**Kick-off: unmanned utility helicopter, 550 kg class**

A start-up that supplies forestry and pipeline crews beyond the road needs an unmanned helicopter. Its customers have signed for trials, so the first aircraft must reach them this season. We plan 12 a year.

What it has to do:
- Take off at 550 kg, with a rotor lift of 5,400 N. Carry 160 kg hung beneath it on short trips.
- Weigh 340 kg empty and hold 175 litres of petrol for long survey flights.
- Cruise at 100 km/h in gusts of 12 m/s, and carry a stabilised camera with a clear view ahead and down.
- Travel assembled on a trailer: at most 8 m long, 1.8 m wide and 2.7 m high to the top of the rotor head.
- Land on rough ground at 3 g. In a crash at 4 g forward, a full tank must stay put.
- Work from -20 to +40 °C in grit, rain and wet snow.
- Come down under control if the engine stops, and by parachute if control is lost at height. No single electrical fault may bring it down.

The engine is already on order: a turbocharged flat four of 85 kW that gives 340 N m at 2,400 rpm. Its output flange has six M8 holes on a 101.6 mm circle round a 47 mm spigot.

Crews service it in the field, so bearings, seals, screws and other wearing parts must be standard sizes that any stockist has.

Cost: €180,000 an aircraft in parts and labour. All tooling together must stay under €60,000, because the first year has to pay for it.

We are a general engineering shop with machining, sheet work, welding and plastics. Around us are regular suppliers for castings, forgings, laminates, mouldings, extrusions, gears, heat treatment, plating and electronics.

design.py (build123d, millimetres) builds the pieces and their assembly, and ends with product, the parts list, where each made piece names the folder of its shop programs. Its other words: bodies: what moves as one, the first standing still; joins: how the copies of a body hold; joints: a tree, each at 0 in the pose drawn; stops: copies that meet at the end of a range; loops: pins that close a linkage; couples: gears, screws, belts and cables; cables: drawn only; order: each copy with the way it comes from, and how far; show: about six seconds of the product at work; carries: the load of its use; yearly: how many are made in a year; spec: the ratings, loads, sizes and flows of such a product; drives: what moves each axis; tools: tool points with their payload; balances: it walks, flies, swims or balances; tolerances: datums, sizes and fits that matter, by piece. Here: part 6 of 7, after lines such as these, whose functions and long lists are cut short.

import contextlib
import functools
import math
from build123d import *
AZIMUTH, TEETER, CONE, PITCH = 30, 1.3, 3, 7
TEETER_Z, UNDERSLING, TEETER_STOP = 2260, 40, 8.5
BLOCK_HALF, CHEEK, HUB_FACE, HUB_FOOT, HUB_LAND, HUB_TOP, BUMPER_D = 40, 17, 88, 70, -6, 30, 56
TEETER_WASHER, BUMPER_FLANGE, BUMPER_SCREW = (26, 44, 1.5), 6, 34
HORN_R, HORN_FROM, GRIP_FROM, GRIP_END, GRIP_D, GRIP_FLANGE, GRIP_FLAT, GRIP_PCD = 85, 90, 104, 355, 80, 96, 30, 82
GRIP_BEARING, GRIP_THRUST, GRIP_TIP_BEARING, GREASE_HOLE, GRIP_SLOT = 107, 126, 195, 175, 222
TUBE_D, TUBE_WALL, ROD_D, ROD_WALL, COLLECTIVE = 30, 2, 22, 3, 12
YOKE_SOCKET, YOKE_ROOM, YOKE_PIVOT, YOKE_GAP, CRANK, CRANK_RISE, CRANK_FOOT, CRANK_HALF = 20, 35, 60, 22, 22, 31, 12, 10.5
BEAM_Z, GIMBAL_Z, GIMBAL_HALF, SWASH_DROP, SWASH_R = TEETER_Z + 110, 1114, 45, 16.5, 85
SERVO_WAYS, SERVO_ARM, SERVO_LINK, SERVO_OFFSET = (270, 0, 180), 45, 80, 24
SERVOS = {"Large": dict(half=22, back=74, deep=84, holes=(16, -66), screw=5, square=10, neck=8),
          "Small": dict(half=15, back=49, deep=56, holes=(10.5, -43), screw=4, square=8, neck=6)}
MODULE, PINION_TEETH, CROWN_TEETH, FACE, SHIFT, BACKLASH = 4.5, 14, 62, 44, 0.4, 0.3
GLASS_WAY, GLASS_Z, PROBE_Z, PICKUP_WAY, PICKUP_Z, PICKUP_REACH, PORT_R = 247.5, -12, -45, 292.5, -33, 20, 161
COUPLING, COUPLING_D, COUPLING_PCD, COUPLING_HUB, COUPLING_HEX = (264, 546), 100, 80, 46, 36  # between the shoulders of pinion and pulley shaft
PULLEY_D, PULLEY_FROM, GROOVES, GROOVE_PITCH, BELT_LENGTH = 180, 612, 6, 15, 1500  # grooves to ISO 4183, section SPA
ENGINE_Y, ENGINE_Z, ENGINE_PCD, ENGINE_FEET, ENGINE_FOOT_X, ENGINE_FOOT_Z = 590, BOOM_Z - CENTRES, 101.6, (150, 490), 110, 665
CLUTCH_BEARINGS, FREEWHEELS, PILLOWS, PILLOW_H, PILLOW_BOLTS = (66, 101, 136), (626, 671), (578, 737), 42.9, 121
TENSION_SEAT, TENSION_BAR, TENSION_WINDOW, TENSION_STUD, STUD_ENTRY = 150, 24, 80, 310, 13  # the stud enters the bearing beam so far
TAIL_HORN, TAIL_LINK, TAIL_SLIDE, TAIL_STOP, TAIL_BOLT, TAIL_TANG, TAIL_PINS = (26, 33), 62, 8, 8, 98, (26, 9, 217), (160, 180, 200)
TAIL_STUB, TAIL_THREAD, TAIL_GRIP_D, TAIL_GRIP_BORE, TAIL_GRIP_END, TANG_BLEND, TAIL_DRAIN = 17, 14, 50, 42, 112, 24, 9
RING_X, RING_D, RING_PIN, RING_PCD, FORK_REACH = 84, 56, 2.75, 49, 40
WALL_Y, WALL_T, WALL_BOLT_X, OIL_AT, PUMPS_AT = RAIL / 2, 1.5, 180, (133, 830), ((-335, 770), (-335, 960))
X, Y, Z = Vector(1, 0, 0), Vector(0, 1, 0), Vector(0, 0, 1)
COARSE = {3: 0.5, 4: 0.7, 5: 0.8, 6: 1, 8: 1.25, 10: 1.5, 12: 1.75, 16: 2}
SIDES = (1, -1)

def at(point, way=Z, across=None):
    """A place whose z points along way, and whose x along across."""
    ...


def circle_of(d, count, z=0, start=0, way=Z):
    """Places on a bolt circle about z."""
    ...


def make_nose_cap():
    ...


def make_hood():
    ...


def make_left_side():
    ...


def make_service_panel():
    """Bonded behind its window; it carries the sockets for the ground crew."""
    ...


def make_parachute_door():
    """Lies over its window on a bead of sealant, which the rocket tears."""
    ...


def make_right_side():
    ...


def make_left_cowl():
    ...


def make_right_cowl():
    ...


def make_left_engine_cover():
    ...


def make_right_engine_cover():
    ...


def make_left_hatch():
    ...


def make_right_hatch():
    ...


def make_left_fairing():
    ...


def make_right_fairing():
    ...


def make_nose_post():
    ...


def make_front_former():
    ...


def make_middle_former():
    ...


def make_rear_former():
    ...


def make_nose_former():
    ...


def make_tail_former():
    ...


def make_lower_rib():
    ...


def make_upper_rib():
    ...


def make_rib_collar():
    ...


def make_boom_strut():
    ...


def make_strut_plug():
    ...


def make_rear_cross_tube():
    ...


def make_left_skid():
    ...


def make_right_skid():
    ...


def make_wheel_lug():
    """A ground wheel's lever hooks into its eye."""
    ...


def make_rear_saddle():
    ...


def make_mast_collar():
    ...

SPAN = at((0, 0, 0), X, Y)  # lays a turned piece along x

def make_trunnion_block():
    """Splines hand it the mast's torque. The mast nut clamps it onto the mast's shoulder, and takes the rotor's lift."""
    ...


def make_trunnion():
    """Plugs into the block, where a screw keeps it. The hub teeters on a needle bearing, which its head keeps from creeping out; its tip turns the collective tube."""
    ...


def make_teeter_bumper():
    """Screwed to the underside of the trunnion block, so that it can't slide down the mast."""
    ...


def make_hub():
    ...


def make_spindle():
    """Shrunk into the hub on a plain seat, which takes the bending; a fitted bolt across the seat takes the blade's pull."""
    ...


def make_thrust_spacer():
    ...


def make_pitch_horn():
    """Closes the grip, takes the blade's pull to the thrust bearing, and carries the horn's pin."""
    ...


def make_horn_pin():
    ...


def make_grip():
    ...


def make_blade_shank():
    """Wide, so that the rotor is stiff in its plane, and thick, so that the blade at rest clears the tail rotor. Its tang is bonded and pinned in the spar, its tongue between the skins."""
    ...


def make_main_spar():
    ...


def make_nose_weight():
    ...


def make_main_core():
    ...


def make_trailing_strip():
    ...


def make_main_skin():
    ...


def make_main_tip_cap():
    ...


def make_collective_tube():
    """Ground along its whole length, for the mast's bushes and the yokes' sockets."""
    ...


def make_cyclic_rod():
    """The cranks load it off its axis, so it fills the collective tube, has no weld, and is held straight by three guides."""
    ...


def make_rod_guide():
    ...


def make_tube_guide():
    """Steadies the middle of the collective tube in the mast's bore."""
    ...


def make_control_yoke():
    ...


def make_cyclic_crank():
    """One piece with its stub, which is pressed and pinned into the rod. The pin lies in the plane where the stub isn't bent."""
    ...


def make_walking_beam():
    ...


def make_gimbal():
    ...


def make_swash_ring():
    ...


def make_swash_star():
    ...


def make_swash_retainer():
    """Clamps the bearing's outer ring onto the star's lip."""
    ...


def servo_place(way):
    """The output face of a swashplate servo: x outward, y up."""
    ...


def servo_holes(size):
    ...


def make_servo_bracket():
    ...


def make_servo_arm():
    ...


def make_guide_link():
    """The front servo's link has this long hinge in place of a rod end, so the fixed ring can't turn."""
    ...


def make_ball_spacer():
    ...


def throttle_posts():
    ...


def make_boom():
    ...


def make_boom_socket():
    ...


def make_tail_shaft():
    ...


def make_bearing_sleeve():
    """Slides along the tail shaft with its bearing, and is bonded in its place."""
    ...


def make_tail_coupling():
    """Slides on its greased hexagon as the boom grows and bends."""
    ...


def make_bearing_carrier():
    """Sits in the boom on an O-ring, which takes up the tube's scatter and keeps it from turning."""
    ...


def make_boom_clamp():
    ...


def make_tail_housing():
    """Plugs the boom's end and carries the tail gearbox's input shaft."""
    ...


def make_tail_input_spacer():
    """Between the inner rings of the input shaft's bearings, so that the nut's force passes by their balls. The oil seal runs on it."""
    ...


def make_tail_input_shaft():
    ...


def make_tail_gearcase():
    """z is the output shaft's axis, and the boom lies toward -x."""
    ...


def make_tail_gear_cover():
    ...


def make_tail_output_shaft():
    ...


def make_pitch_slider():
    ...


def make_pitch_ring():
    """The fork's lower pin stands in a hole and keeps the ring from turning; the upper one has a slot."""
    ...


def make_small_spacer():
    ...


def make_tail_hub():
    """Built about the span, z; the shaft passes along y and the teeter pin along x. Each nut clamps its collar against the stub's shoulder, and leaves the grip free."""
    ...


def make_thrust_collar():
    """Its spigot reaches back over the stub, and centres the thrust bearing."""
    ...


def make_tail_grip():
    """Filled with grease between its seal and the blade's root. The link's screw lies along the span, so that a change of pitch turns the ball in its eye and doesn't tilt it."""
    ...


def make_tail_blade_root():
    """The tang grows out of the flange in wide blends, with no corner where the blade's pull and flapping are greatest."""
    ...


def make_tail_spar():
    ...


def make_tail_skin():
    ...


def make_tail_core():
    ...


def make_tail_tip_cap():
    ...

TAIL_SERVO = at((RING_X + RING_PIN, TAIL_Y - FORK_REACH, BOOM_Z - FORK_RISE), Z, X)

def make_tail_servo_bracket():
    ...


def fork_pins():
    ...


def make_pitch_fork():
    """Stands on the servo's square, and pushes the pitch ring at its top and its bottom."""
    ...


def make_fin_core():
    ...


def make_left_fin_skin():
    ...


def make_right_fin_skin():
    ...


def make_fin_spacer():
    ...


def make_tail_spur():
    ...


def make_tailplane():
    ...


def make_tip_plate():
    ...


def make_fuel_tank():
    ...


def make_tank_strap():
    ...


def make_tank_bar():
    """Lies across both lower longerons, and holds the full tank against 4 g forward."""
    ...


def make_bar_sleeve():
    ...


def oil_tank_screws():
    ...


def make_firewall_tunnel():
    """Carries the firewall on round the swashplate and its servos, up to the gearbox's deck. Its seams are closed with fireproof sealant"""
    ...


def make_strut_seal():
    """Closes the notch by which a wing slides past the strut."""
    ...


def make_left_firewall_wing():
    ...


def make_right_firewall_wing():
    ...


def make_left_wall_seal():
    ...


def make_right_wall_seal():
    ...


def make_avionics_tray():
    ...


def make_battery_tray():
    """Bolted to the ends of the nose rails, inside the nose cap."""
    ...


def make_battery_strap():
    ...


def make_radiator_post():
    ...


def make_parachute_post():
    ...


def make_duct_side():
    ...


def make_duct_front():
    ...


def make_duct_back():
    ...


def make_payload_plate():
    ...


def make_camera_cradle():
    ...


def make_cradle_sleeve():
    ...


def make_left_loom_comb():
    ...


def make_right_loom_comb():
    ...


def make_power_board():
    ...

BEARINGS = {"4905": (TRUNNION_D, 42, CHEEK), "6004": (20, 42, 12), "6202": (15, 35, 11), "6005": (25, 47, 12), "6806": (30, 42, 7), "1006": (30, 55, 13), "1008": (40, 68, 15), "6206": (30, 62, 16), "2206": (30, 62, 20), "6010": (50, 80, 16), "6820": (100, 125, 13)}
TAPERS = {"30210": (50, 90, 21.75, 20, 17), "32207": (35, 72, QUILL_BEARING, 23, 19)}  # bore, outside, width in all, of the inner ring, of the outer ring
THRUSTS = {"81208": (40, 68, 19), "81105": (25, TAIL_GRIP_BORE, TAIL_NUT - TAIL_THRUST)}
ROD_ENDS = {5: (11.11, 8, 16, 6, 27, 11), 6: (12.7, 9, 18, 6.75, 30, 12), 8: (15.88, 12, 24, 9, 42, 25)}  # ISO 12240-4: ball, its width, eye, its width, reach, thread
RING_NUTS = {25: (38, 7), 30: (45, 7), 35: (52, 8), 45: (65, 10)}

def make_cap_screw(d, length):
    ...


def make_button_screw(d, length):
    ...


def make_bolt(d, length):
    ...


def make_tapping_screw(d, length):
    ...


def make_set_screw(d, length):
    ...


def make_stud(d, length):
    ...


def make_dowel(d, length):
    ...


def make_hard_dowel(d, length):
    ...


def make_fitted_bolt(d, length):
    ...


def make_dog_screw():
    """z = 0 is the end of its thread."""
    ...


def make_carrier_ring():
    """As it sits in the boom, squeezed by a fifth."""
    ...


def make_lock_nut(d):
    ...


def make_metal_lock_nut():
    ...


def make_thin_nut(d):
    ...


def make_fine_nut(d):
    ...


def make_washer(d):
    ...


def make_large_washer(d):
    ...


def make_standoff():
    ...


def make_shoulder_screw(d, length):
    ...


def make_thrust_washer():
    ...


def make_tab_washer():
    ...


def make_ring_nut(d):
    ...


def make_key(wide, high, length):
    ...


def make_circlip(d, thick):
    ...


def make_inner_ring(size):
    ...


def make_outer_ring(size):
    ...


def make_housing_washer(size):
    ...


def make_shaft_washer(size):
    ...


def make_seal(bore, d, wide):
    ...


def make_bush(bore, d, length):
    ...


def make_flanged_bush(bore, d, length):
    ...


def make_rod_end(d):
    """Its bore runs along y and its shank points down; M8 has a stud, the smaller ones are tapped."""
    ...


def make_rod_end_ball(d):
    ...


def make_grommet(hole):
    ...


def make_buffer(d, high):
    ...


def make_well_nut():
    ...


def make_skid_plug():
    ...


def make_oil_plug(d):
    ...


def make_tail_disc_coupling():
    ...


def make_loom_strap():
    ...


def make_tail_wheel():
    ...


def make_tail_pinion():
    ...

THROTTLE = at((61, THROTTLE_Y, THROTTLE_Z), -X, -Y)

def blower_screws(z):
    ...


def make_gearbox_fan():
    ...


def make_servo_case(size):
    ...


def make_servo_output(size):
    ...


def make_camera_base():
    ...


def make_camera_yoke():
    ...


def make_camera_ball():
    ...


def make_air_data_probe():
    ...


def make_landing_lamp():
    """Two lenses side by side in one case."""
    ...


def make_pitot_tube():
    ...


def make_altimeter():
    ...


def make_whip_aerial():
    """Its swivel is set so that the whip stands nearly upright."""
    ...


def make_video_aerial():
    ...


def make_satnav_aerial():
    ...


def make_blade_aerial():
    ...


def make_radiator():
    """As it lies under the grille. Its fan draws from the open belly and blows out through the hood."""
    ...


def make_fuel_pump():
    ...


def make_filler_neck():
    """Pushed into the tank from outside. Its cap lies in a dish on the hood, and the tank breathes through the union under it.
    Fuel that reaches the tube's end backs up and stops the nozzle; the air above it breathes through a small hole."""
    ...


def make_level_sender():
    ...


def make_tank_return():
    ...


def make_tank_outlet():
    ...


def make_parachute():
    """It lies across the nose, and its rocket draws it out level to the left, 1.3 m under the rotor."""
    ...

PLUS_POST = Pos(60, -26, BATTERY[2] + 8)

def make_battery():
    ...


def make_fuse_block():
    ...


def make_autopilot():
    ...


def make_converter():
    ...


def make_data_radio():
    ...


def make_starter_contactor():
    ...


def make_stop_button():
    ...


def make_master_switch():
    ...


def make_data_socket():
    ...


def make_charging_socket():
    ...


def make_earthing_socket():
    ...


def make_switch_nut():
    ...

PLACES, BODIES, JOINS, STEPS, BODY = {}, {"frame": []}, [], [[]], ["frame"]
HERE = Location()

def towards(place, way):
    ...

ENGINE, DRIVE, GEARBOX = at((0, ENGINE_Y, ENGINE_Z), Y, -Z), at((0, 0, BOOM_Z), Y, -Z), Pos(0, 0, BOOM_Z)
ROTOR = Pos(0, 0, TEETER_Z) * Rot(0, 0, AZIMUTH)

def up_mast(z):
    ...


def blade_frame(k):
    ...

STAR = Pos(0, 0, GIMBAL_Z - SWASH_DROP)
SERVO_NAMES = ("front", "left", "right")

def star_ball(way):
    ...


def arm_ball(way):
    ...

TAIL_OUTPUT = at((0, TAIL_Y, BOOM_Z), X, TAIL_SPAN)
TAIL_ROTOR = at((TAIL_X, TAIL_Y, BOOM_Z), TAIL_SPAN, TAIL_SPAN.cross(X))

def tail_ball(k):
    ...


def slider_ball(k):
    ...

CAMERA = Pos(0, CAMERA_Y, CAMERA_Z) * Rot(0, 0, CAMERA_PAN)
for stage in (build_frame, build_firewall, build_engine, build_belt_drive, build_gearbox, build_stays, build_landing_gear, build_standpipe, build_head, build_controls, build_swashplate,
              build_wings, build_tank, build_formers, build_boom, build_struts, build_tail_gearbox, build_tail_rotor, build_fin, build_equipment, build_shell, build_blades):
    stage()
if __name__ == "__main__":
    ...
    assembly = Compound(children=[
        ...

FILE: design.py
        *[place * make_rear_saddle() for place in PLACES["Rear saddle"]],  # Rear saddle
        PLACES["Rear cross tube"][0] * make_rear_cross_tube(),  # Rear cross tube-1
        *[place * make_bolt(8, 150) for place in PLACES["Bolt M8x150"]],  # Bolt M8x150
        PLACES["Left skid"][0] * make_left_skid(),  # Left skid-1
        *[place * make_wheel_lug() for place in PLACES["Wheel lug"]],  # Wheel lug
        *[place * make_bolt(6, 65) for place in PLACES["Bolt M6x65"]],  # Bolt M6x65
        *[place * make_skid_plug() for place in PLACES["Skid plug"]],  # Skid plug
        PLACES["Right skid"][0] * make_right_skid(),  # Right skid-1
        PLACES["Lower rib"][0] * make_lower_rib(),  # Lower rib-1
        *[place * make_well_nut() for place in PLACES["Well nut"]],  # Well nut
        *[place * make_rib_collar() for place in PLACES["Rib collar"]],  # Rib collar
        *[place * make_cap_screw(4, 10) for place in PLACES["Cap screw M4x10"]],  # Cap screw M4x10
        PLACES["Gearbox fan"][0] * make_gearbox_fan(),  # Gearbox fan-1
        *[place * make_lock_nut(4) for place in PLACES["Lock nut M4"]],  # Lock nut M4
        *[place * make_set_screw(6, 12) for place in PLACES["Set screw M6x12"]],  # Set screw M6x12
        PLACES["Upper rib"][0] * make_upper_rib(),  # Upper rib-1
        PLACES["Air data probe"][0] * make_air_data_probe(),  # Air data probe-1
        PLACES["Mast collar"][0] * make_mast_collar(),  # Mast collar-1
        PLACES["Inner ring 6010"][0] * make_inner_ring("6010"),  # Inner ring 6010-1
        PLACES["Outer ring 6010"][0] * make_outer_ring("6010"),  # Outer ring 6010-1
        PLACES["Trunnion block"][0] * make_trunnion_block(),  # Trunnion block-1
        PLACES["Teeter bumper"][0] * make_teeter_bumper(),  # Teeter bumper-1
        *[place * make_cap_screw(5, 16) for place in PLACES["Cap screw M5x16"]],  # Cap screw M5x16
        *[place * make_flanged_bush(30, 34, 26) for place in PLACES["Flanged bush 30x34x26"]],  # Flanged bush 30x34x26
        PLACES["Collective tube"][0] * make_collective_tube(),  # Collective tube-1
        *[place * make_rod_guide() for place in PLACES["Rod guide"]],  # Rod guide
        PLACES["Tube guide"][0] * make_tube_guide(),  # Tube guide-1
        PLACES["Hub"][0] * make_hub(),  # Hub-1
        *[place * make_inner_ring("4905") for place in PLACES["Inner ring 4905"]],  # Inner ring 4905
        *[place * make_outer_ring("4905") for place in PLACES["Outer ring 4905"]],  # Outer ring 4905
        *[place * make_set_screw(6, 6) for place in PLACES["Set screw M6x6"]],  # Set screw M6x6
        *[place * make_spindle() for place in PLACES["Spindle"]],  # Spindle
        *[place * make_housing_washer("81208") for place in PLACES["Housing washer 81208"]],  # Housing washer 81208
        *[place * make_shaft_washer("81208") for place in PLACES["Shaft washer 81208"]],  # Shaft washer 81208
        *[place * make_thrust_spacer() for place in PLACES["Thrust spacer"]],  # Thrust spacer
        *[place * make_inner_ring("1008") for place in PLACES["Inner ring 1008"]],  # Inner ring 1008
        *[place * make_outer_ring("1008") for place in PLACES["Outer ring 1008"]],  # Outer ring 1008
        *[place * make_inner_ring("1006") for place in PLACES["Inner ring 1006"]],  # Inner ring 1006
        *[place * make_outer_ring("1006") for place in PLACES["Outer ring 1006"]],  # Outer ring 1006
        *[place * make_grip() for place in PLACES["Grip"]],  # Grip
        *[place * make_pitch_horn() for place in PLACES["Pitch horn"]],  # Pitch horn
        *[place * make_seal(40, 52, 7) for place in PLACES["Seal 40x52x7"]],  # Seal 40x52x7
        *[place * make_cap_screw(6, 20) for place in PLACES["Cap screw M6x20"]],  # Cap screw M6x20
        *[place * make_set_screw(10, 8) for place in PLACES["Set screw M10x8"]],  # Set screw M10x8
        *[place * make_fitted_bolt(16, 90) for place in PLACES["Fitted bolt M16x90"]],  # Fitted bolt M16x90
        *[place * make_lock_nut(16) for place in PLACES["Lock nut M16"]],  # Lock nut M16
        *[place * make_thrust_washer() for place in PLACES["Thrust washer"]],  # Thrust washer
        *[place * make_trunnion() for place in PLACES["Trunnion"]],  # Trunnion
        PLACES["Tab washer"][0] * make_tab_washer(),  # Tab washer-1
        PLACES["Ring nut M45"][0] * make_ring_nut(45),  # Ring nut M45-1
        *[place * make_horn_pin() for place in PLACES["Horn pin"]],  # Horn pin
        PLACES["Cyclic rod"][0] * make_cyclic_rod(),  # Cyclic rod-1
        *[place * make_control_yoke() for place in PLACES["Control yoke"]],  # Control yoke
        *[place * make_cap_screw(6, 10) for place in PLACES["Cap screw M6x10"]],  # Cap screw M6x10
        *[place * make_cyclic_crank() for place in PLACES["Cyclic crank"]],  # Cyclic crank
        *[place * make_bush(6, 8, 8) for place in PLACES["Bush 6x8x8"]],  # Bush 6x8x8
        *[place * make_hard_dowel(5, 22) for place in PLACES["Hard dowel 5x22"]],  # Hard dowel 5x22
        PLACES["Walking beam"][0] * make_walking_beam(),  # Walking beam-1
        *[place * make_flanged_bush(8, 10, 9.5) for place in PLACES["Flanged bush 8x10x9.5"]],  # Flanged bush 8x10x9.5
        *[place * make_hard_dowel(6, 20) for place in PLACES["Hard dowel 6x20"]],  # Hard dowel 6x20
        *[place * make_shoulder_screw(8, 30) for place in PLACES["Shoulder screw 8x30"]],  # Shoulder screw 8x30
        PLACES["Gimbal"][0] * make_gimbal(),  # Gimbal-1
        *[place * make_stud(6, 70) for place in PLACES["Stud M6x70"]],  # Stud M6x70
        *[place * make_thin_nut(6) for place in PLACES["Thin nut M6"]],  # Thin nut M6
        *[place * make_rod_end(6) for place in PLACES["Rod end M6"]],  # Rod end M6
        *[place * make_rod_end_ball(6) for place in PLACES["Rod end ball M6"]],  # Rod end ball M6
        *[place * make_cap_screw(6, 30) for place in PLACES["Cap screw M6x30"]],  # Cap screw M6x30
        PLACES["Swash star"][0] * make_swash_star(),  # Swash star-1
        PLACES["Inner ring 6820"][0] * make_inner_ring("6820"),  # Inner ring 6820-1
        PLACES["Outer ring 6820"][0] * make_outer_ring("6820"),  # Outer ring 6820-1
        PLACES["Swash retainer"][0] * make_swash_retainer(),  # Swash retainer-1
        *[place * make_cap_screw(4, 12) for place in PLACES["Cap screw M4x12"]],  # Cap screw M4x12
        PLACES["Swash ring"][0] * make_swash_ring(),  # Swash ring-1
        *[place * make_bush(8, 10, 8) for place in PLACES["Bush 8x10x8"]],  # Bush 8x10x8
        PLACES["Circlip 100x3"][0] * make_circlip(100, 3),  # Circlip 100x3-1
        *[place * make_shoulder_screw(8, 10) for place in PLACES["Shoulder screw 8x10"]],  # Shoulder screw 8x10
        *[place * make_servo_bracket() for place in PLACES["Servo bracket"]],  # Servo bracket
        *[place * make_servo_case("Large") for place in PLACES["Large servo"]],  # Large servo
        *[place * make_servo_output("Large") for place in PLACES["Large servo output"]],  # Large servo output
        *[place * make_button_screw(5, 12) for place in PLACES["Button screw M5x12"]],  # Button screw M5x12
        *[place * make_servo_arm() for place in PLACES["Servo arm"]],  # Servo arm
        PLACES["Guide link"][0] * make_guide_link(),  # Guide link-1
        *[place * make_stud(6, 40) for place in PLACES["Stud M6x40"]],  # Stud M6x40
        PLACES["Shoulder screw 8x16"][0] * make_shoulder_screw(8, 16),  # Shoulder screw 8x16-1
        *[place * make_ball_spacer() for place in PLACES["Ball spacer"]],  # Ball spacer
        *[place * make_cap_screw(6, 25) for place in PLACES["Cap screw M6x25"]],  # Cap screw M6x25
        PLACES["Firewall tunnel"][0] * make_firewall_tunnel(),  # Firewall tunnel-1
        PLACES["Grommet 10"][0] * make_grommet(10),  # Grommet 10-1
        *[place * make_button_screw(4, 10) for place in PLACES["Button screw M4x10"]],  # Button screw M4x10
        PLACES["Left firewall wing"][0] * make_left_firewall_wing(),  # Left firewall wing-1
        PLACES["Left wall seal"][0] * make_left_wall_seal(),  # Left wall seal-1
        *[place * make_strut_seal() for place in PLACES["Strut seal"]],  # Strut seal
        PLACES["Right firewall wing"][0] * make_right_firewall_wing(),  # Right firewall wing-1
        PLACES["Right wall seal"][0] * make_right_wall_seal(),  # Right wall seal-1
        *[place * make_fuel_pump() for place in PLACES["Fuel pump"]],  # Fuel pump
        PLACES["Grommet 18"][0] * make_grommet(18),  # Grommet 18-1
        PLACES["Fuel tank"][0] * make_fuel_tank(),  # Fuel tank-1
        PLACES["Tank return"][0] * make_tank_return(),  # Tank return-1
        PLACES["Level sender"][0] * make_level_sender(),  # Level sender-1
        PLACES["Tank outlet"][0] * make_tank_outlet(),  # Tank outlet-1
        *[place * make_tank_strap() for place in PLACES["Tank strap"]],  # Tank strap
        PLACES["Tank bar"][0] * make_tank_bar(),  # Tank bar-1
        *[place * make_bar_sleeve() for place in PLACES["Bar sleeve"]],  # Bar sleeve
        *[place * make_bolt(8, 130) for place in PLACES["Bolt M8x130"]],  # Bolt M8x130
        PLACES["Middle former"][0] * make_middle_former(),  # Middle former-1
        *[place * make_left_loom_comb() for place in PLACES["Left loom comb"]],  # Left loom comb
        *[place * make_right_loom_comb() for place in PLACES["Right loom comb"]],  # Right loom comb
        PLACES["Front former"][0] * make_front_former(),  # Front former-1
        PLACES["Rear former"][0] * make_rear_former(),  # Rear former-1
        PLACES["Tail former"][0] * make_tail_former(),  # Tail former-1
        *[place * make_button_screw(6, 10) for place in PLACES["Button screw M6x10"]],  # Button screw M6x10
        PLACES["Boom socket"][0] * make_boom_socket(),  # Boom socket-1
        PLACES["Boom"][0] * make_boom(),  # Boom-1
        *[place * make_loom_strap() for place in PLACES["Loom strap"]],  # Loom strap
        *[place * make_boom_clamp() for place in PLACES["Boom clamp"]],  # Boom clamp
        PLACES["Tail shaft"][0] * make_tail_shaft(),  # Tail shaft-1
        *[place * make_bearing_carrier() for place in PLACES["Bearing carrier"]],  # Bearing carrier
        *[place * make_inner_ring("6005") for place in PLACES["Inner ring 6005"]],  # Inner ring 6005
        *[place * make_outer_ring("6005") for place in PLACES["Outer ring 6005"]],  # Outer ring 6005
        *[place * make_bearing_sleeve() for place in PLACES["Bearing sleeve"]],  # Bearing sleeve
        *[place * make_carrier_ring() for place in PLACES["Carrier ring"]],  # Carrier ring
        *[place * make_tail_disc_coupling() for place in PLACES["Tail disc coupling"]],  # Tail disc coupling
        *[place * make_tail_coupling() for place in PLACES["Tail coupling"]],  # Tail coupling
        *[place * make_dowel(6, 40) for place in PLACES["Dowel 6x40"]],  # Dowel 6x40
        *[place * make_boom_strut() for place in PLACES["Boom strut"]],  # Boom strut
        *[place * make_strut_plug() for place in PLACES["Strut plug"]],  # Strut plug
        *[place * make_cap_screw(5, 50) for place in PLACES["Cap screw M5x50"]],  # Cap screw M5x50
        PLACES["Tail gearcase"][0] * make_tail_gearcase(),  # Tail gearcase-1
        PLACES["Inner ring 6202"][0] * make_inner_ring("6202"),  # Inner ring 6202-1
        PLACES["Outer ring 6202"][0] * make_outer_ring("6202"),  # Outer ring 6202-1
        PLACES["Tail output shaft"][0] * make_tail_output_shaft(),  # Tail output shaft-1
        PLACES["Tail pinion"][0] * make_tail_pinion(),  # Tail pinion-1
        *[place * make_hard_dowel(5, 24) for place in PLACES["Hard dowel 5x24"]],  # Hard dowel 5x24
        PLACES["Tail gear cover"][0] * make_tail_gear_cover(),  # Tail gear cover-1
        *[place * make_inner_ring("6004") for place in PLACES["Inner ring 6004"]],  # Inner ring 6004
        *[place * make_outer_ring("6004") for place in PLACES["Outer ring 6004"]],  # Outer ring 6004
        PLACES["Seal 20x35x7"][0] * make_seal(20, 35, 7),  # Seal 20x35x7-1
        PLACES["Tail housing"][0] * make_tail_housing(),  # Tail housing-1
        PLACES["Seal 25x35x7"][0] * make_seal(25, 35, 7),  # Seal 25x35x7-1
        PLACES["Tail input shaft"][0] * make_tail_input_shaft(),  # Tail input shaft-1
        PLACES["Tail input spacer"][0] * make_tail_input_spacer(),  # Tail input spacer-1
        PLACES["Fine nut M16"][0] * make_fine_nut(16),  # Fine nut M16-1
        PLACES["Tail wheel"][0] * make_tail_wheel(),  # Tail wheel-1
        *[place * make_cap_screw(5, 20) for place in PLACES["Cap screw M5x20"]],  # Cap screw M5x20
        PLACES["Oil plug M8"][0] * make_oil_plug(8),  # Oil plug M8-1
        PLACES["Key 6x4x28"][0] * make_key(6, 4, 28),  # Key 6x4x28-1
        PLACES["Pitch ring"][0] * make_pitch_ring(),  # Pitch ring-1
        PLACES["Inner ring 6806"][0] * make_inner_ring("6806"),  # Inner ring 6806-1
        PLACES["Outer ring 6806"][0] * make_outer_ring("6806"),  # Outer ring 6806-1
        *[place * make_large_washer(3) for place in PLACES["Large washer M3"]],  # Large washer M3
        *[place * make_cap_screw(3, 8) for place in PLACES["Cap screw M3x8"]],  # Cap screw M3x8
        PLACES["Pitch slider"][0] * make_pitch_slider(),  # Pitch slider-1
        PLACES["Circlip 30x1.5"][0] * make_circlip(30, 1.5),  # Circlip 30x1.5-1
        PLACES["Pitch fork"][0] * make_pitch_fork(),  # Pitch fork-1
        *[place * make_dog_screw() for place in PLACES["Dog screw"]],  # Dog screw
        PLACES["Tail hub"][0] * make_tail_hub(),  # Tail hub-1
        *[place * make_tail_grip() for place in PLACES["Tail grip"]],  # Tail grip
        *[place * make_bush(17, 19, 15) for place in PLACES["Bush 17x19x15"]],  # Bush 17x19x15
        *[place * make_seal(17, 23, 3) for place in PLACES["Seal 17x23x3"]],  # Seal 17x23x3
        *[place * make_housing_washer("81105") for place in PLACES["Housing washer 81105"]],  # Housing washer 81105
        *[place * make_shaft_washer("81105") for place in PLACES["Shaft washer 81105"]],  # Shaft washer 81105
        *[place * make_thrust_collar() for place in PLACES["Thrust collar"]],  # Thrust collar
        *[place * make_metal_lock_nut() for place in PLACES["Metal lock nut"]],  # Metal lock nut
        *[place * make_set_screw(5, 5) for place in PLACES["Set screw M5x5"]],  # Set screw M5x5
        *[place * make_tail_blade_root() for place in PLACES["Tail blade root"]],  # Tail blade root
        *[place * make_tail_spar() for place in PLACES["Tail spar"]],  # Tail spar
        *[place * make_dowel(6, 14) for place in PLACES["Dowel 6x14"]],  # Dowel 6x14
        *[place * make_tail_core() for place in PLACES["Tail core"]],  # Tail core
        *[place * make_tail_skin() for place in PLACES["Tail skin"]],  # Tail skin
        *[place * make_tail_tip_cap() for place in PLACES["Tail tip cap"]],  # Tail tip cap
        *[place * make_cap_screw(8, 65) for place in PLACES["Cap screw M8x65"]],  # Cap screw M8x65
        PLACES["Hard dowel 8x36"][0] * make_hard_dowel(8, 36),  # Hard dowel 8x36-1
        PLACES["Set screw M6x10"][0] * make_set_screw(6, 10),  # Set screw M6x10-1
        *[place * make_stud(5, 28) for place in PLACES["Stud M5x28"]],  # Stud M5x28
        *[place * make_thin_nut(5) for place in PLACES["Thin nut M5"]],  # Thin nut M5
        *[place * make_rod_end(5) for place in PLACES["Rod end M5"]],  # Rod end M5
        *[place * make_rod_end_ball(5) for place in PLACES["Rod end ball M5"]],  # Rod end ball M5
        *[place * make_small_spacer() for place in PLACES["Small spacer"]],  # Small spacer
        *[place * make_button_screw(5, 20) for place in PLACES["Button screw M5x20"]],  # Button screw M5x20
        PLACES["Tail servo bracket"][0] * make_tail_servo_bracket(),  # Tail servo bracket-1
        *[place * make_cap_screw(6, 12) for place in PLACES["Cap screw M6x12"]],  # Cap screw M6x12
        PLACES["Washer M5"][0] * make_washer(5),  # Washer M5-1
        PLACES["Cap screw M5x90"][0] * make_cap_screw(5, 90),  # Cap screw M5x90-1
        PLACES["Fin core"][0] * make_fin_core(),  # Fin core-1
        PLACES["Tail spur"][0] * make_tail_spur(),  # Tail spur-1
        *[place * make_fin_spacer() for place in PLACES["Fin spacer"]],  # Fin spacer
        PLACES["Left fin skin"][0] * make_left_fin_skin(),  # Left fin skin-1
        PLACES["Right fin skin"][0] * make_right_fin_skin(),  # Right fin skin-1
        PLACES["Tailplane"][0] * make_tailplane(),  # Tailplane-1
        *[place * make_tapping_screw(4.2, 9.5) for place in PLACES["Tapping screw 4.2x9.5"]],  # Tapping screw 4.2x9.5
        *[place * make_tip_plate() for place in PLACES["Tip plate"]],  # Tip plate
        *[place * make_cap_screw(8, 50) for place in PLACES["Cap screw M8x50"]],  # Cap screw M8x50
        PLACES["Video aerial"][0] * make_video_aerial(),  # Video aerial-1
        *[place * make_cap_screw(8, 16) for place in PLACES["Cap screw M8x16"]],  # Cap screw M8x16
        PLACES["Satnav aerial"][0] * make_satnav_aerial(),  # Satnav aerial-1
        PLACES["Blade aerial"][0] * make_blade_aerial(),  # Blade aerial-1
        PLACES["Avionics tray"][0] * make_avionics_tray(),  # Avionics tray-1
        *[place * make_grommet(22) for place in PLACES["Grommet 22"]],  # Grommet 22
        PLACES["Autopilot"][0] * make_autopilot(),  # Autopilot-1
        *[place * make_converter() for place in PLACES["Converter"]],  # Converter
        PLACES["Data radio"][0] * make_data_radio(),  # Data radio-1
        PLACES["Starter contactor"][0] * make_starter_contactor(),  # Starter contactor-1
        *[place * make_standoff() for place in PLACES["Standoff"]],  # Standoff
        *[place * make_power_board() for place in PLACES["Power board"]],  # Power board
        PLACES["Stop button"][0] * make_stop_button(),  # Stop button-1
        *[place * make_switch_nut() for place in PLACES["Switch nut"]],  # Switch nut
        PLACES["Master switch"][0] * make_master_switch(),  # Master switch-1
        *[place * make_radiator_post() for place in PLACES["Radiator post"]],  # Radiator post
        PLACES["Payload plate"][0] * make_payload_plate(),  # Payload plate-1
        *[place * make_buffer(20, 20) for place in PLACES["Buffer 20x20"]],  # Buffer 20x20
        PLACES["Landing lamp"][0] * make_landing_lamp(),  # Landing lamp-1
        PLACES["Pitot tube"][0] * make_pitot_tube(),  # Pitot tube-1
        PLACES["Altimeter"][0] * make_altimeter(),  # Altimeter-1
        *[place * make_parachute_post() for place in PLACES["Parachute post"]],  # Parachute post
        *[place * make_cap_screw(6, 50) for place in PLACES["Cap screw M6x50"]],  # Cap screw M6x50
        PLACES["Parachute"][0] * make_parachute(),  # Parachute-1
        PLACES["Radiator"][0] * make_radiator(),  # Radiator-1
        *[place * make_duct_side() for place in PLACES["Duct side"]],  # Duct side
        PLACES["Duct front"][0] * make_duct_front(),  # Duct front-1
        PLACES["Duct back"][0] * make_duct_back(),  # Duct back-1
        *[place * make_bolt(8, 45) for place in PLACES["Bolt M8x45"]],  # Bolt M8x45
        *[place * make_cradle_sleeve() for place in PLACES["Cradle sleeve"]],  # Cradle sleeve
        PLACES["Camera base"][0] * make_camera_base(),  # Camera base-1
        PLACES["Camera yoke"][0] * make_camera_yoke(),  # Camera yoke-1
        PLACES["Camera ball"][0] * make_camera_ball(),  # Camera ball-1
        PLACES["Camera cradle"][0] * make_camera_cradle(),  # Camera cradle-1
        *[place * make_cap_screw(4, 16) for place in PLACES["Cap screw M4x16"]],  # Cap screw M4x16
        *[place * make_cap_screw(6, 55) for place in PLACES["Cap screw M6x55"]],  # Cap screw M6x55
        PLACES["Nose former"][0] * make_nose_former(),  # Nose former-1
        *[place * make_nose_post() for place in PLACES["Nose post"]],  # Nose post
        PLACES["Battery tray"][0] * make_battery_tray(),  # Battery tray-1
        *[place * make_battery() for place in PLACES["Battery"]],  # Battery
        *[place * make_fuse_block() for place in PLACES["Fuse block"]],  # Fuse block
        PLACES["Battery strap"][0] * make_battery_strap(),  # Battery strap-1
        PLACES["Left engine cover"][0] * make_left_engine_cover(),  # Left engine cover-1
        *[place * make_button_screw(5, 16) for place in PLACES["Button screw M5x16"]],  # Button screw M5x16
        PLACES["Right engine cover"][0] * make_right_engine_cover(),  # Right engine cover-1
        PLACES["Left cowl"][0] * make_left_cowl(),  # Left cowl-1
        PLACES["Right cowl"][0] * make_right_cowl(),  # Right cowl-1
        PLACES["Left side"][0] * make_left_side(),  # Left side-1
        PLACES["Service panel"][0] * make_service_panel(),  # Service panel-1
        PLACES["Parachute door"][0] * make_parachute_door(),  # Parachute door-1
        *[place * make_data_socket() for place in PLACES["Data socket"]],  # Data socket
        PLACES["Charging socket"][0] * make_charging_socket(),  # Charging socket-1
        PLACES["Earthing socket"][0] * make_earthing_socket(),  # Earthing socket-1
        PLACES["Right side"][0] * make_right_side(),  # Right side-1
        PLACES["Left hatch"][0] * make_left_hatch(),  # Left hatch-1
        PLACES["Right hatch"][0] * make_right_hatch(),  # Right hatch-1
        PLACES["Hood"][0] * make_hood(),  # Hood-1
        PLACES["Whip aerial"][0] * make_whip_aerial(),  # Whip aerial-1
        PLACES["Filler neck"][0] * make_filler_neck(),  # Filler neck-1
        PLACES["Nose cap"][0] * make_nose_cap(),  # Nose cap-1
        PLACES["Left fairing"][0] * make_left_fairing(),  # Left fairing-1
        PLACES["Right fairing"][0] * make_right_fairing(),  # Right fairing-1
        *[place * make_blade_shank() for place in PLACES["Blade shank"]],  # Blade shank
        *[place * make_main_spar() for place in PLACES["Main spar"]],  # Main spar
        *[place * make_dowel(10, 24) for place in PLACES["Dowel 10x24"]],  # Dowel 10x24
        *[place * make_nose_weight() for place in PLACES["Nose weight"]],  # Nose weight
        *[place * make_main_core() for place in PLACES["Main core"]],  # Main core
        *[place * make_trailing_strip() for place in PLACES["Trailing strip"]],  # Trailing strip
        *[place * make_main_skin() for place in PLACES["Main skin"]],  # Main skin
        *[place * make_main_tip_cap() for place in PLACES["Main tip cap"]],  # Main tip cap
        *[place * make_fitted_bolt(12, 80) for place in PLACES["Fitted bolt M12x80"]],  # Fitted bolt M12x80
    ])


# ---------------------------------------------------------------- the product
RED, GREY, BLACK, GOLD, BLADE, FRAME = "#6e1220 paint", "#8f9598 paint", "#17181a paint", "#a39543 paint", "#40282a paint", "#2b2d30 paint"
ALLOY, STRONG, SHEET, EXTRUDED, STEEL, TOUGH = "aluminium 6061-T6", "aluminium 7075-T6", "aluminium 5052-H32", "aluminium 6063-T6", "structural steel S355", "alloy steel 42CrMo4"
MADE = {
    ("PC V0", RED): "Left cowl, Right cowl, Left engine cover, Right engine cover",
    ("ASA", RED): "Nose cap, Hood, Left side, Right side, Parachute door, Left hatch, Right hatch, Left fairing, Right fairing, Left fin skin, Right fin skin",
    ("ASA", GOLD): "Service panel",
    (STEEL, FRAME): "Lower longeron, Upper longeron, Floor member, Firewall member, Engine member, Short member, Nose rail, Rail end, Bearing beam, Long strut, Short strut, Former lug, Bridle lug, Root plate, Root gusset, Rear stay, "
                    "Small crush tube, Crush tube, Large crush tube, Tension crush tube",
    (TOUGH, GREY): "Front cross tube, Rear cross tube",
    (STEEL, "zinc steel"): "Servo bracket, Bar sleeve, Mount sleeve, Mount washer, End washer",
    ("mild steel S235", "bright steel"): "Nose weight",
    (ALLOY, GREY): "Left skid, Right skid, Skid socket, Wheel lug, Boom strut, Standpipe, Mast collar",
    (ALLOY, GOLD): "Front saddle, Rear saddle, Cargo clamp, Rib collar, Cradle sleeve",
    (SHEET, GOLD): "Payload plate, Camera cradle",
    (ALLOY, RED): "Boom, Tail spur",
    (SHEET, RED): "Fin core, Tip plate",
    (EXTRUDED, RED): "Tailplane",
    (EXTRUDED, BLADE): "Main spar, Trailing strip",
    (SHEET, BLADE): "Main skin, Main tip cap",
    (EXTRUDED, "#c9c9c4 paint"): "Tail spar",
    (SHEET, "#c9c9c4 paint"): "Tail skin, Tail tip cap",
    (STRONG, BLACK): "Hub, Grip, Pitch horn, Blade shank, Walking beam, Control yoke, Tail grip, Tail blade root, Pitch fork",
    (TOUGH, BLACK): "Trunnion block",
    (ALLOY, BLACK): "Boom clamp, Tail housing, Tail gearcase, Tail gear cover",
    (SHEET, BLACK): "Tail servo bracket",
    (SHEET, "aluminium"): "Nose former, Front former, Middle former, Rear former, Tail former, Lower rib, Upper rib, Tank floor, Avionics tray, Battery tray, Battery strap, Throttle plate, Mount shim",
    (ALLOY, "aluminium"): "Nose post, Stay plug, Strut plug, Gearbox case, Gearbox sump, Gearbox cover, Gearbox deck, Pinion housing, Pinion cap, Standpipe foot, Upper pulley, Clutch pulley, Tension housing, "
                          "Tank bar, Boom socket, Tail shaft, Bearing carrier, Bearing sleeve, Fin spacer, Radiator post, Parachute post",
    (STRONG, "aluminium"): "Gimbal, Swash ring, Swash star, Servo arm",
    (TOUGH, "bright steel"): "Crown hub, Clutch drum, Brake disc, Clutch spacer, Freewheel spacer, Tail input spacer, Thrust spacer, Thrust collar, Spindle",
    (TOUGH, "zinc steel"): "Cyclic rod, Cyclic crank, Clutch shaft, Input shaft, Coupling hub, Horn pin, Tail coupling, Tail input shaft, Tail output shaft, Tail hub",
    (TOUGH, "chrome"): "Mast, Mast foot, Trunnion",
    ("case-hardening steel 16MnCr5", "bright steel"): "Crown wheel, Pinion shaft",
    ("stainless steel 304", "stainless steel"): "Collective tube, Firewall, Firewall tunnel, Left firewall wing, Right firewall wing, Swash retainer, Tank strap, Ball spacer, Small spacer",
    ("phosphor bronze", "bronze"): "Pitch slider, Pitch ring, Guide link, Tube guide",
    ("acetal (POM)", "black plastic"): "Teeter bumper, Rod guide, Left loom comb, Right loom comb",
    ("foam", "#d9cf9a plastic"): "Main core, Tail core",  # rigid closed-cell PVC foam
    ("foam", "black rubber"): "Tank pad, Duct side, Duct front, Duct back",
    ("silicone", "red rubber"): "Left wall seal, Right wall seal, Return seal, Strut seal",
    ("HDPE", "#dcd8c8 plastic"): "Fuel tank",
    ("FR4", "green plastic"): "Power board",
}
PIECES = {name: {"folder": name.lower().replace(" ", "_"), "material": material, "finish": finish} for (material, finish), names in MADE.items() for name in names.split(", ")}


def thread(d, place, length, male=False, pitch=None):
    """A thread that runs down from the place."""
    return {"male": male, "d": d, "pitch": pitch or COARSE[d], "from": list(place.position), "to": list((place * Pos(0, 0, -length)).position)}


def buy(name, what, material, finish, grams, threads=()):
    PIECES[name] = {"bought": what, "material": material, "finish": finish, "grams": grams, **({"threads": list(threads)} if threads else {})}


def steel_grams(bore, d, high):
    return round(7.85e-3 * math.pi / 4 * (d * d - bore * bore) * high, 1)


STANDARDS = {"Cap screw": "ISO4762", "Button screw": "ISO7380", "Bolt": "ISO4017", "Tapping screw": "TAPPING", "Set screw": "ISO4026", "Stud": "ROD", "Dowel": "ISO2338",
             "Lock nut": "ISO10511", "Thin nut": "ISO4035", "Washer": "ISO7089"}
ROLLING = {"4905": "sealed needle roller bearing NA4905-2RS", "1006": "cylindrical roller bearing NU1006", "1008": "cylindrical roller bearing NU1008", "2206": "sealed self-aligning ball bearing 2206-2RS", "81208": "roller thrust bearing 81208", "81105": "roller thrust bearing 81105"}

for name in PLACES:
    kind, _, size = name.rpartition(" ")
    numbers = [float(n) for n in size.lstrip("M").split("x")] if size[-1].isdigit() else []
    if kind in STANDARDS:
        PIECES[name] = {"bought": f"{STANDARDS[kind]} {size}"}
    elif kind in ("Inner ring", "Outer ring"):
        buy(name, "{}, {} x {} x {}".format(ROLLING.get(size, f"sealed ball bearing {size}-2RS"), *BEARINGS[size]), "bearing steel 100Cr6", "ground steel", round(steel_grams(*BEARINGS[size]) * (0.25 if kind == "Inner ring" else 0.45)))
    elif kind in ("Cone", "Cup"):
        buy(name, "taper roller bearing {}, {} x {} x {}".format(size, *TAPERS[size]), "bearing steel 100Cr6", "ground steel", {"30210": (362, 178), "32207": (290, 140)}[size][kind == "Cup"])
    elif kind in ("Housing washer", "Shaft washer"):
        buy(name, "{}, {} x {} x {}".format(ROLLING[size], *THRUSTS[size]), "bearing steel 100Cr6", "ground steel", round(steel_grams(*THRUSTS[size]) * (0.45 if kind == "Housing washer" else 0.25)))
    elif kind == "Seal":
        buy(name, f"rotary shaft seal {size}, type A, fkm", "rubber FKM", "black rubber", round(steel_grams(*numbers) / 4))
    elif kind in ("Bush", "Flanged bush"):
        buy(name, f"{'wrapped' if kind == 'Bush' else 'flanged'} composite bush {size.replace('x', ' x ')}", "steel lined with bronze and PTFE", "bronze", steel_grams(*numbers))
    elif kind == "Shim ring":
        buy(name, f"shim ring {size.replace('x', ' x ')}, steel, DIN 988", "steel", "bright steel", steel_grams(*numbers))
    elif kind == "Hard dowel":
        buy(name, "hardened dowel pin {:g} m6 x {:g}, steel, ISO 8734".format(*numbers), "hardened steel", "ground steel", steel_grams(0, *numbers))
    elif kind == "Circlip":
        buy(name, f"shaft circlip DIN 471 {size.replace('x', ' x ')}", "spring steel", "blackened steel", 50 if numbers[0] == 100 else 3.3)
    elif kind == "Key":
        buy(name, f"parallel key DIN 6885 {size}", "steel C45", "bright steel", round(7.4e-3 * math.prod(numbers)))
    elif kind == "Square-ended key":
        buy(name, f"parallel key DIN 6885 B {size}", "steel C45", "bright steel", round(7.8e-3 * math.prod(numbers)))
    elif kind == "Large washer":
        buy(name, f"large washer ISO 7093 {size}", "steel", "zinc steel", steel_grams(numbers[0], 3 * numbers[0], 1))
    elif kind == "Fitted bolt":
        d, length = map(int, numbers)
        plain = {12: 2 * GRIP_FLAT, 16: HUB_FOOT + HUB_LAND}[d] - 2
        buy(name, f"fitted hexagon bolt M{d} x {length}, ground plain shank {plain} long, 10.9", "alloy steel 10.9", "zinc steel", round(steel_grams(0, d, length + 1.5 * d)), [thread(d, Pos(0, 0, -plain), length - plain, True)])
    elif kind == "Oil plug":
        d = int(numbers[0])
        pitch = {16: 1.5, 8: 1}[d]
        buy(name, f"magnetic screw plug M{d} x {pitch}", "steel", "zinc steel", round(steel_grams(0, d, 18)), [thread(d, HERE, 9, True, pitch)])
    elif kind == "Ring nut":
        d = int(numbers[0])
        buy(name, f"bearing lock nut KM{d // 5}, M{d} x 1.5", "steel", "bright steel", steel_grams(d, *RING_NUTS[d]), [thread(d, Pos(0, 0, RING_NUTS[d][1]), RING_NUTS[d][1], pitch=1.5)])
    elif kind == "Shoulder screw":
        buy(name, f"shoulder screw {size}, M6, ISO 7379, 12.9", "alloy steel 12.9", "blackened steel", round(7 + 0.4 * numbers[1]), [thread(6, Pos(0, 0, -2.6), 8.4, True)])
    elif kind in ("Rod end", "Rod end ball"):
        d = int(numbers[0])
        reach, length = ROD_ENDS[d][4:]
        buy(name, f"rod end M{d}, {'male' if d == 8 else 'female'}, bore {d}, ISO 12240-4", "bearing steel" if "ball" in kind else "steel", "chrome" if "ball" in kind else "zinc steel",
            round(d ** 3 * (0.025 if "ball" in kind else 0.06 if d == 8 else 0.08), 1), [] if "ball" in kind else [thread(d, at((0, 0, -reach), -Z), length, d == 8)])
    elif kind == "Grommet":
        buy(name, f"push-in cable grommet for a {size} mm hole", "rubber EPDM", "black rubber", round(numbers[0] / 15, 1))
    elif kind == "Buffer":
        d, high = 6, numbers[1]
        buy(name, f"rubber buffer mount {size} M{d}, stud and tapped hole", "rubber NR", "black rubber", 20, [thread(d, at((0, 0, 0), -Z), d + 3), thread(d, Pos(0, 0, high + 2.5 * d + 3), 2.5 * d + 3, True)])
PIECES["Fine nut M16"], PIECES["Standoff"] = {"bought": "ISO4035 M16x1.5"}, {"bought": "STANDOFF M3x8"}
ROTAX, GIMBAL = "petrol piston motor, flat four, turbocharged, 85 kW, with 2.43 reduction gear, starter, 18 A generator, 14 V 70 A alternator, air baffle and exhaust", "stabilised camera gimbal 180 mm, 28 V 40 W, with pan and tilt motors and slip ring"
buy("Engine", ROTAX, "aluminium", "#35363a paint", 77900, [thread(6, THROTTLE * at((x, y, 3), -Z), 16) for x, y in throttle_posts()] + [thread(5, place, 10) for place in blower_screws(0)])
buy("Engine flange", ROTAX, "steel", "bright steel", 1600, [thread(8, place, 12) for place in circle_of(ENGINE_PCD, 6)])
buy("Throttle shaft", ROTAX, "steel", "bright steel", 60)
buy("Clutch", "centrifugal clutch, three shoes 210 x 36 on a carrier plate, engages at 1100 rpm, 500 N m at 2400 rpm", "steel", "blackened steel", 4800)
buy("Brake caliper", "electric floating brake caliper on a foot, 28 V 80 W, 5 kN, 280 N m on a disc of 180 x 5, with two interlock relays", "aluminium", BLACK, 1360)
buy("Belt", f"banded V-belt 6 x XPA {BELT_LENGTH}", "rubber CR", "black rubber", 1250)
for name, grams in (("Freewheel inner race", 170), ("Freewheel outer race", 330)):
    buy(name, "sprag freewheel bearing CSK40PP, keyed inside and out, 40 x 80 x 22, 325 N m", "bearing steel 100Cr6", "ground steel", grams)
for name, material, finish, grams in (("housing", "cast iron", "green paint", 990), ("outer ring", "bearing steel 100Cr6 with rubber seals", "bright steel", 170), ("inner ring", "bearing steel 100Cr6", "bright steel", 140)):
    buy(f"Pillow block {name}", "pillow block UCP206, shaft 30, 42.9 high, bolts 121 apart", material, finish, grams)
buy("Tail wheel", "bevel gear, module 3.5, 22 teeth, face 15, hardened, bore 15", "case-hardening steel 16MnCr5", "bright steel", 400)
buy("Tail pinion", "bevel gear, module 3.5, 16 teeth, face 15, hardened, bore 15", "case-hardening steel 16MnCr5", "bright steel", 230)
for size, torque, grams in (("Large", 20, 1350), ("Small", 8, 420)):
    what, s = f"redundant rotary servo actuator, 28 V, {torque} N m, two brushless motors, gearing and position sensors", SERVOS[size]
    buy(f"{size} servo", what, "aluminium", BLACK, grams, [thread(s["screw"], Pos(x, y), 12) for x, y in servo_holes(size)])
    buy(f"{size} servo output", what, "stainless steel", "bright steel", grams // 20, [thread(s["screw"], Pos(0, 0, 15.8), 12)])
buy("Disc coupling", "double disc coupling spacer 100 x 190, 500 N m, 1 degree a pack", "steel", "blackened steel", 2100,
    [thread(8, place, 18) for place in circle_of(COUPLING_PCD, 3, 0, 0, -Z) + circle_of(COUPLING_PCD, 3, COUPLING[1] - COUPLING[0] - 2 * COUPLING_HUB)])
buy("Tail disc coupling", "double disc coupling 52 x 56, bores 20, 80 N m, aluminium hubs", "aluminium", "aluminium", 210)
buy("Mount rubber", "engine mount isolator 40 x 20, bore 14, with a spigot", "silicone", "black rubber", 28)
buy("Spherical washer", "spherical washer and seat DIN 6319 C and D, for M16", "steel", "blackened steel", 34)
buy("Thrust washer", "composite thrust washer {} x {} x {}".format(*TEETER_WASHER), "steel lined with bronze and PTFE", "bronze", steel_grams(*TEETER_WASHER))
buy("Tab washer", "tab washer MB9", "steel", "bright steel", 15)
buy("Metal lock nut", "all-metal prevailing torque nut ISO 10513 M14 x 1.5, class 10", "alloy steel", "zinc steel", 24, [thread(TAIL_THREAD, Pos(0, 0, 14), 14, pitch=1.5)])
buy("Loom strap", "cushioned band clip 100 with a cable loop", "PA6", "black plastic", 14)
buy("Carrier ring", "O-ring 88 x 5", "rubber NBR", "black rubber", 7)
buy("Dog screw", "dog point set screw ISO 4028 M8 x 12", "alloy steel 45H", "blackened steel", 3, [thread(8, Pos(0, 0, 8), 8, True)])
buy("Well nut", "rubber well nut M5", "rubber EPDM", "black rubber", 2, [thread(5, Pos(0, 0, -5), 10)])
buy("Skid plug", "domed tube plug for 44.45 x 2.5", "rubber EPDM", "black rubber", 25)
buy("Grease nipple", "grease nipple DIN 71412 A, M6 x 1", "steel", "zinc steel", 3, [thread(6, HERE, 5.5, True)])
buy("Grease ring", "steel sealing disc (Nilos ring) 30210 AV", "steel", "zinc steel", 12)
buy("Oil probe", "oil temperature sensor M16 x 1.5", "brass", "brass", 35, [thread(16, HERE, 9, True, 1.5)])
buy("Breather", "filler plug with breather M16 x 1.5", "brass", "brass", 30, [thread(16, HERE, 9, True, 1.5)])
buy("Sight glass", "oil sight glass M16 x 1.5", "brass", "brass", 22, [thread(16, HERE, 9, True, 1.5)])
buy("Speed pickup", "magnetic speed sensor M12 x 1", "stainless steel", "bright steel", 35, [thread(12, HERE, PICKUP_REACH, True, 1)])
buy("Oil tank", "dry sump oil tank, 4 l, filled with 3 l", "stainless steel", "stainless steel", 4200, [thread(6, at((x, WALL_Y + WALL_T, z), -Y), 12) for x, z in oil_tank_screws()])
buy("Fuel pump", "electric fuel pump 12 V 30 W with filter and bypass check valve", "aluminium", "aluminium", 620, [thread(6, at((k * 30, 0, 0), -Z), 11.5) for k in SIDES])
buy("Filler neck", "flush fuel filler with locking cap, vent union and drop tube with a 2 mm air hole, for a 44 mm tank mouth", "aluminium", BLACK, 355)
buy("Level sender", "capacitive fuel level sender 540 long, with FKM tank bush, 16 mm", "aluminium", "aluminium", 160)
buy("Tank outlet", "fuel cock with FKM tank bush, 16 mm", "brass", "brass", 70)
buy("Tank return", "hose union with FKM tank bush, 16 mm", "brass", "brass", 50)
buy("Radiator", "radiator and oil cooler in one core, 370 x 570 x 40, with pressure cap, brackets and fused brushless fan 12 V 240 W, 0.75 m3/s, filled", "aluminium", BLACK, 9600)
buy("Cylinder blower", "in-line fan 12 V 60 W, 90 mm", "PA6-GF30", "black plastic", 480)
buy("Gearbox fan", "axial fan 12 V 30 W, 150 mm", "PA6-GF30", "black plastic", 420)
buy("Parachute", "rescue parachute for 600 kg, packed, with its rocket launcher, safety pin and wire rope bridle", "fabric and aluminium", "#33373d plastic", 16000)
buy("Battery", "sealed lead battery 12 V 18 Ah", "ABS", "black plastic", 5700, [thread(5, PLUS_POST, 8)])
buy("Fuse block", "battery terminal fuse block with cover, two ways, 80 A and 200 A", "PA6", "red plastic", 70)
buy("Autopilot", "redundant autopilot with inertial and satellite navigation, IP67, 12 V 12 W", "aluminium", "#31465e paint", 900)
buy("Converter", "DC converter, two fused 12 V inputs, 28 V 600 W, each output fused", "aluminium", "aluminium", 1100)
buy("Data radio", "data and video radio 900 MHz and 2.4 GHz, 12 V 15 W", "aluminium", BLACK, 380)
buy("Altimeter", "radar altimeter 12 V 3 W", "aluminium", BLACK, 160, [thread(4, Pos(0, k * 25), 10) for k in SIDES])
buy("Starter contactor", "starter contactor 12 V 300 A", "steel", "zinc steel", 280)
buy("Stop button", "emergency stop button 22 mm, 40 mm head, twist release, 5 NC", "PA6", "red plastic", 60, [thread(22, HERE, 15, True, 1.5)])
buy("Master switch", "key master switch 22 mm, two poles, 12 V 100 A", "PA6", "black plastic", 70, [thread(22, HERE, 15, True, 1.5)])
buy("Data socket", "sealed circular data socket for a 22 mm hole, with cap", "aluminium", BLACK, 25, [thread(22, HERE, 15, True, 1.5)])
buy("Charging socket", "fused two-way charging socket 12 V 10 A for a 22 mm hole, with cap", "aluminium", GREY, 45, [thread(22, HERE, 15, True, 1.5)])
buy("Earthing socket", "earthing socket for refuelling, for a 22 mm hole, with cap", "aluminium", GREY, 35, [thread(22, HERE, 15, True, 1.5)])
buy("Switch nut", "panel nut M22 x 1.5", "PA6", "black plastic", 3, [thread(22, Pos(0, 0, 6), 6, pitch=1.5)])
buy("Landing lamp", "LED landing lamp 12 V 20 W", "aluminium", "#e8ebef paint", 290, [thread(6, Pos(0, 0, 14), 14, True)])
buy("Pitot tube", "pitot tube with stud foot", "stainless steel", "stainless steel", 70, [thread(6, Pos(0, 0, 14), 14, True)])
buy("Air data probe", "air data probe with its own pressure and temperature sensors, 12 V, with stud foot", "stainless steel", "stainless steel", 60, [thread(6, HERE, 10, True)])
buy("Whip aerial", "swivel whip aerial 900 MHz", "TPU", "black plastic", 70, [thread(5, HERE, 12, True)])
buy("Video aerial", "aerial pod 2.4 GHz", "ABS", "white plastic", 260)
buy("Satnav aerial", "active satellite navigation aerial", "ABS", "black plastic", 110)
buy("Blade aerial", "transponder and airband aerial", "ABS", "#4a4d42 plastic", 150)
buy("Camera base", GIMBAL, "aluminium", GOLD, 550)
buy("Camera yoke", GIMBAL, "aluminium", GOLD, 1100)
buy("Camera ball", GIMBAL, "aluminium", GOLD, 2200)
PIECES["Tank strap"]["flexible"] = True
PIECES["Tension housing"]["threads"] = [thread(16, at((0, TENSION_SEAT, 0), Y), TENSION_BAR)]
# Made pieces that screw into each other
PIECES["Horn pin"]["threads"] = [thread(10, Pos(0, 0, GRIP_FROM), GRIP_FROM - HORN_FROM - 2.5, True)]
PIECES["Pitch horn"]["threads"] = [thread(10, Pos(HORN_R, UNDERSLING, GRIP_FROM - HORN_FROM), GRIP_FROM - HORN_FROM)]


def joint(name, kind, on, moves, place, axis=Z, limits=None, **more):
    return {"name": name, "type": kind, "on": on, "moves": moves, "at": list(place.position), "axis": list(towards(place, axis)), **({"range": list(limits)} if limits else {}), **more}


def closed(first, second, place, axis=None):
    return {"between": [first, second], "at": list(place.position), **({"axis": list(towards(place, axis))} if axis else {"type": "ball"})}


both = lambda limit: (-limit, limit)
SWASH_TILT, SERVO_SWING = 15.5, (-25, 30)  # collective 0 to 12 degrees, with 8 degrees of cyclic each way
JOINTS = [joint("main rotor", "hinge", "frame", "mast", ROTOR),
          joint("input shaft", "hinge", "frame", "input shaft", DRIVE * Pos(0, 0, PILLOWS[0])),
          joint("engine", "hinge", "frame", "engine", ENGINE),
          joint("tail rotor", "hinge", "frame", "tail rotor", TAIL_OUTPUT),
          joint("teeter", "hinge", "mast", "hub", ROTOR, Y, (-TEETER_STOP - TEETER, TEETER_STOP - TEETER), holds_by="load"),
          joint("collective", "slide", "mast", "collective", ROTOR, Z, both(COLLECTIVE)),
          joint("beam", "hinge", "collective", "beam", up_mast(BEAM_Z), X, both(SWASH_TILT)),
          joint("gimbal", "hinge", "collective", "gimbal", up_mast(GIMBAL_Z), X, both(SWASH_TILT)),
          joint("cyclic rod", "hinge", "gimbal", "cyclic rod", up_mast(GIMBAL_Z) * Pos(0, CRANK), X, both(SWASH_TILT)),
          joint("swash ring", "hinge", "gimbal", "swash ring", up_mast(GIMBAL_Z), Y, both(SWASH_TILT)),
          joint("swash bearing", "hinge", "swash ring", "swash star", STAR),
          joint("tail teeter", "hinge", "tail rotor", "tail hub", TAIL_ROTOR, X, both(TAIL_STOP), holds_by="load"),
          joint("pitch slider", "slide", "tail rotor", "pitch slider", TAIL_OUTPUT * Pos(0, 0, RING_X + 20), Z, both(TAIL_SLIDE)),
          joint("pitch ring", "hinge", "pitch slider", "pitch ring", TAIL_OUTPUT * Pos(0, 0, RING_X)),
          joint("tail pitch", "hinge", "frame", "pitch fork", TAIL_SERVO, Z, both(11.5)),
          joint("throttle", "hinge", "frame", "throttle", THROTTLE, Z, both(40)),
          joint("camera pan", "hinge", "frame", "camera yoke", CAMERA),
          joint("camera tilt", "hinge", "camera yoke", "camera ball", CAMERA, X, (-20, 110))]
LOOPS = [closed("cyclic rod", "beam", up_mast(BEAM_Z) * Pos(0, CRANK), X), closed("pitch fork", "pitch ring", TAIL_SERVO * fork_pins()[1] * Pos(0, 0, -2.5))]
for k in range(2):
    n = k + 1
    JOINTS += [joint(f"blade pitch {n}", "hinge", "hub", f"grip {n}", blade_frame(k) * Pos(GRIP_THRUST, 0), X, (-17, 17)),
               joint(f"pitch link {n}", "ball", "beam", f"pitch link {n}", up_mast(BEAM_Z) * Rot(0, 0, 180 * k) * Pos(0, HORN_R), Z, both(13)),
               joint(f"tail blade pitch {n}", "hinge", "tail hub", f"tail grip {n}", TAIL_ROTOR * Rot(0, 180 * k, 0) * Pos(0, 0, 34), Z, both(14)),
               joint(f"tail link {n}", "ball", "pitch slider", f"tail link {n}", at(slider_ball(k).position, X), Z, both(13))]
    LOOPS += [closed(f"pitch link {n}", f"grip {n}", blade_frame(k) * SPAN * Pos(HORN_R, UNDERSLING)), closed(f"tail link {n}", f"tail grip {n}", tail_ball(k))]
for name, way in zip(SERVO_NAMES, SERVO_WAYS):
    JOINTS += [joint(f"{name} servo", "hinge", "frame", f"{name} arm", servo_place(way), Z, SERVO_SWING),
               joint(f"{name} link", "hinge", f"{name} arm", f"{name} link", arm_ball(way), Z, both(30)) if name == "front" else
               joint(f"{name} link", "ball", f"{name} arm", f"{name} link", Pos(arm_ball(way).position), Z, both(30))]
    LOOPS += [closed(f"{name} link", "swash star", star_ball(way))]

MAIN_RATIO = CROWN_TEETH / PINION_TEETH
DRIVES = [{"joint": "main rotor", "by": ["Engine-1", "Engine flange-1"], "rated": round(315 * MAIN_RATIO), "peak": round(340 * MAIN_RATIO), "speed": round(2400 * 6 / MAIN_RATIO), "brake": True},
          *[{"joint": name, "by": [f"Large servo-{n}", f"Large servo output-{n}"], "rated": 20, "peak": 38, "speed": 150} for n, name in enumerate([*(f"{way} servo" for way in SERVO_NAMES), "tail pitch"], 1)],
          {"joint": "throttle", "by": ["Small servo-1", "Small servo output-1"], "rated": 8, "peak": 16, "speed": 150},
          {"joint": "camera pan", "by": ["Camera base-1", "Camera yoke-1"], "rated": 2, "peak": 4, "speed": 60},
          {"joint": "camera tilt", "by": ["Camera yoke-1", "Camera ball-1"], "rated": 2, "peak": 4, "speed": 60}]


def cable(d, *points, finish="black rubber"):
    """Runs straight from point to point, and round each corner at four diameters where there is room."""
    points = [Vector(p) for p in points]
    through = []
    for i, (a, b) in enumerate(zip(points, points[1:])):
        way, ease = (b - a).normalized(), min(4 * d, (b - a).length * (0.95 if i in (0, len(points) - 2) else 0.48))
        through += [["frame", list(p), list(way)] for p in (a + way * ease * (i > 0), b - way * ease * (i < len(points) - 2))]
    return {"d": d, "finish": finish, "through": through}
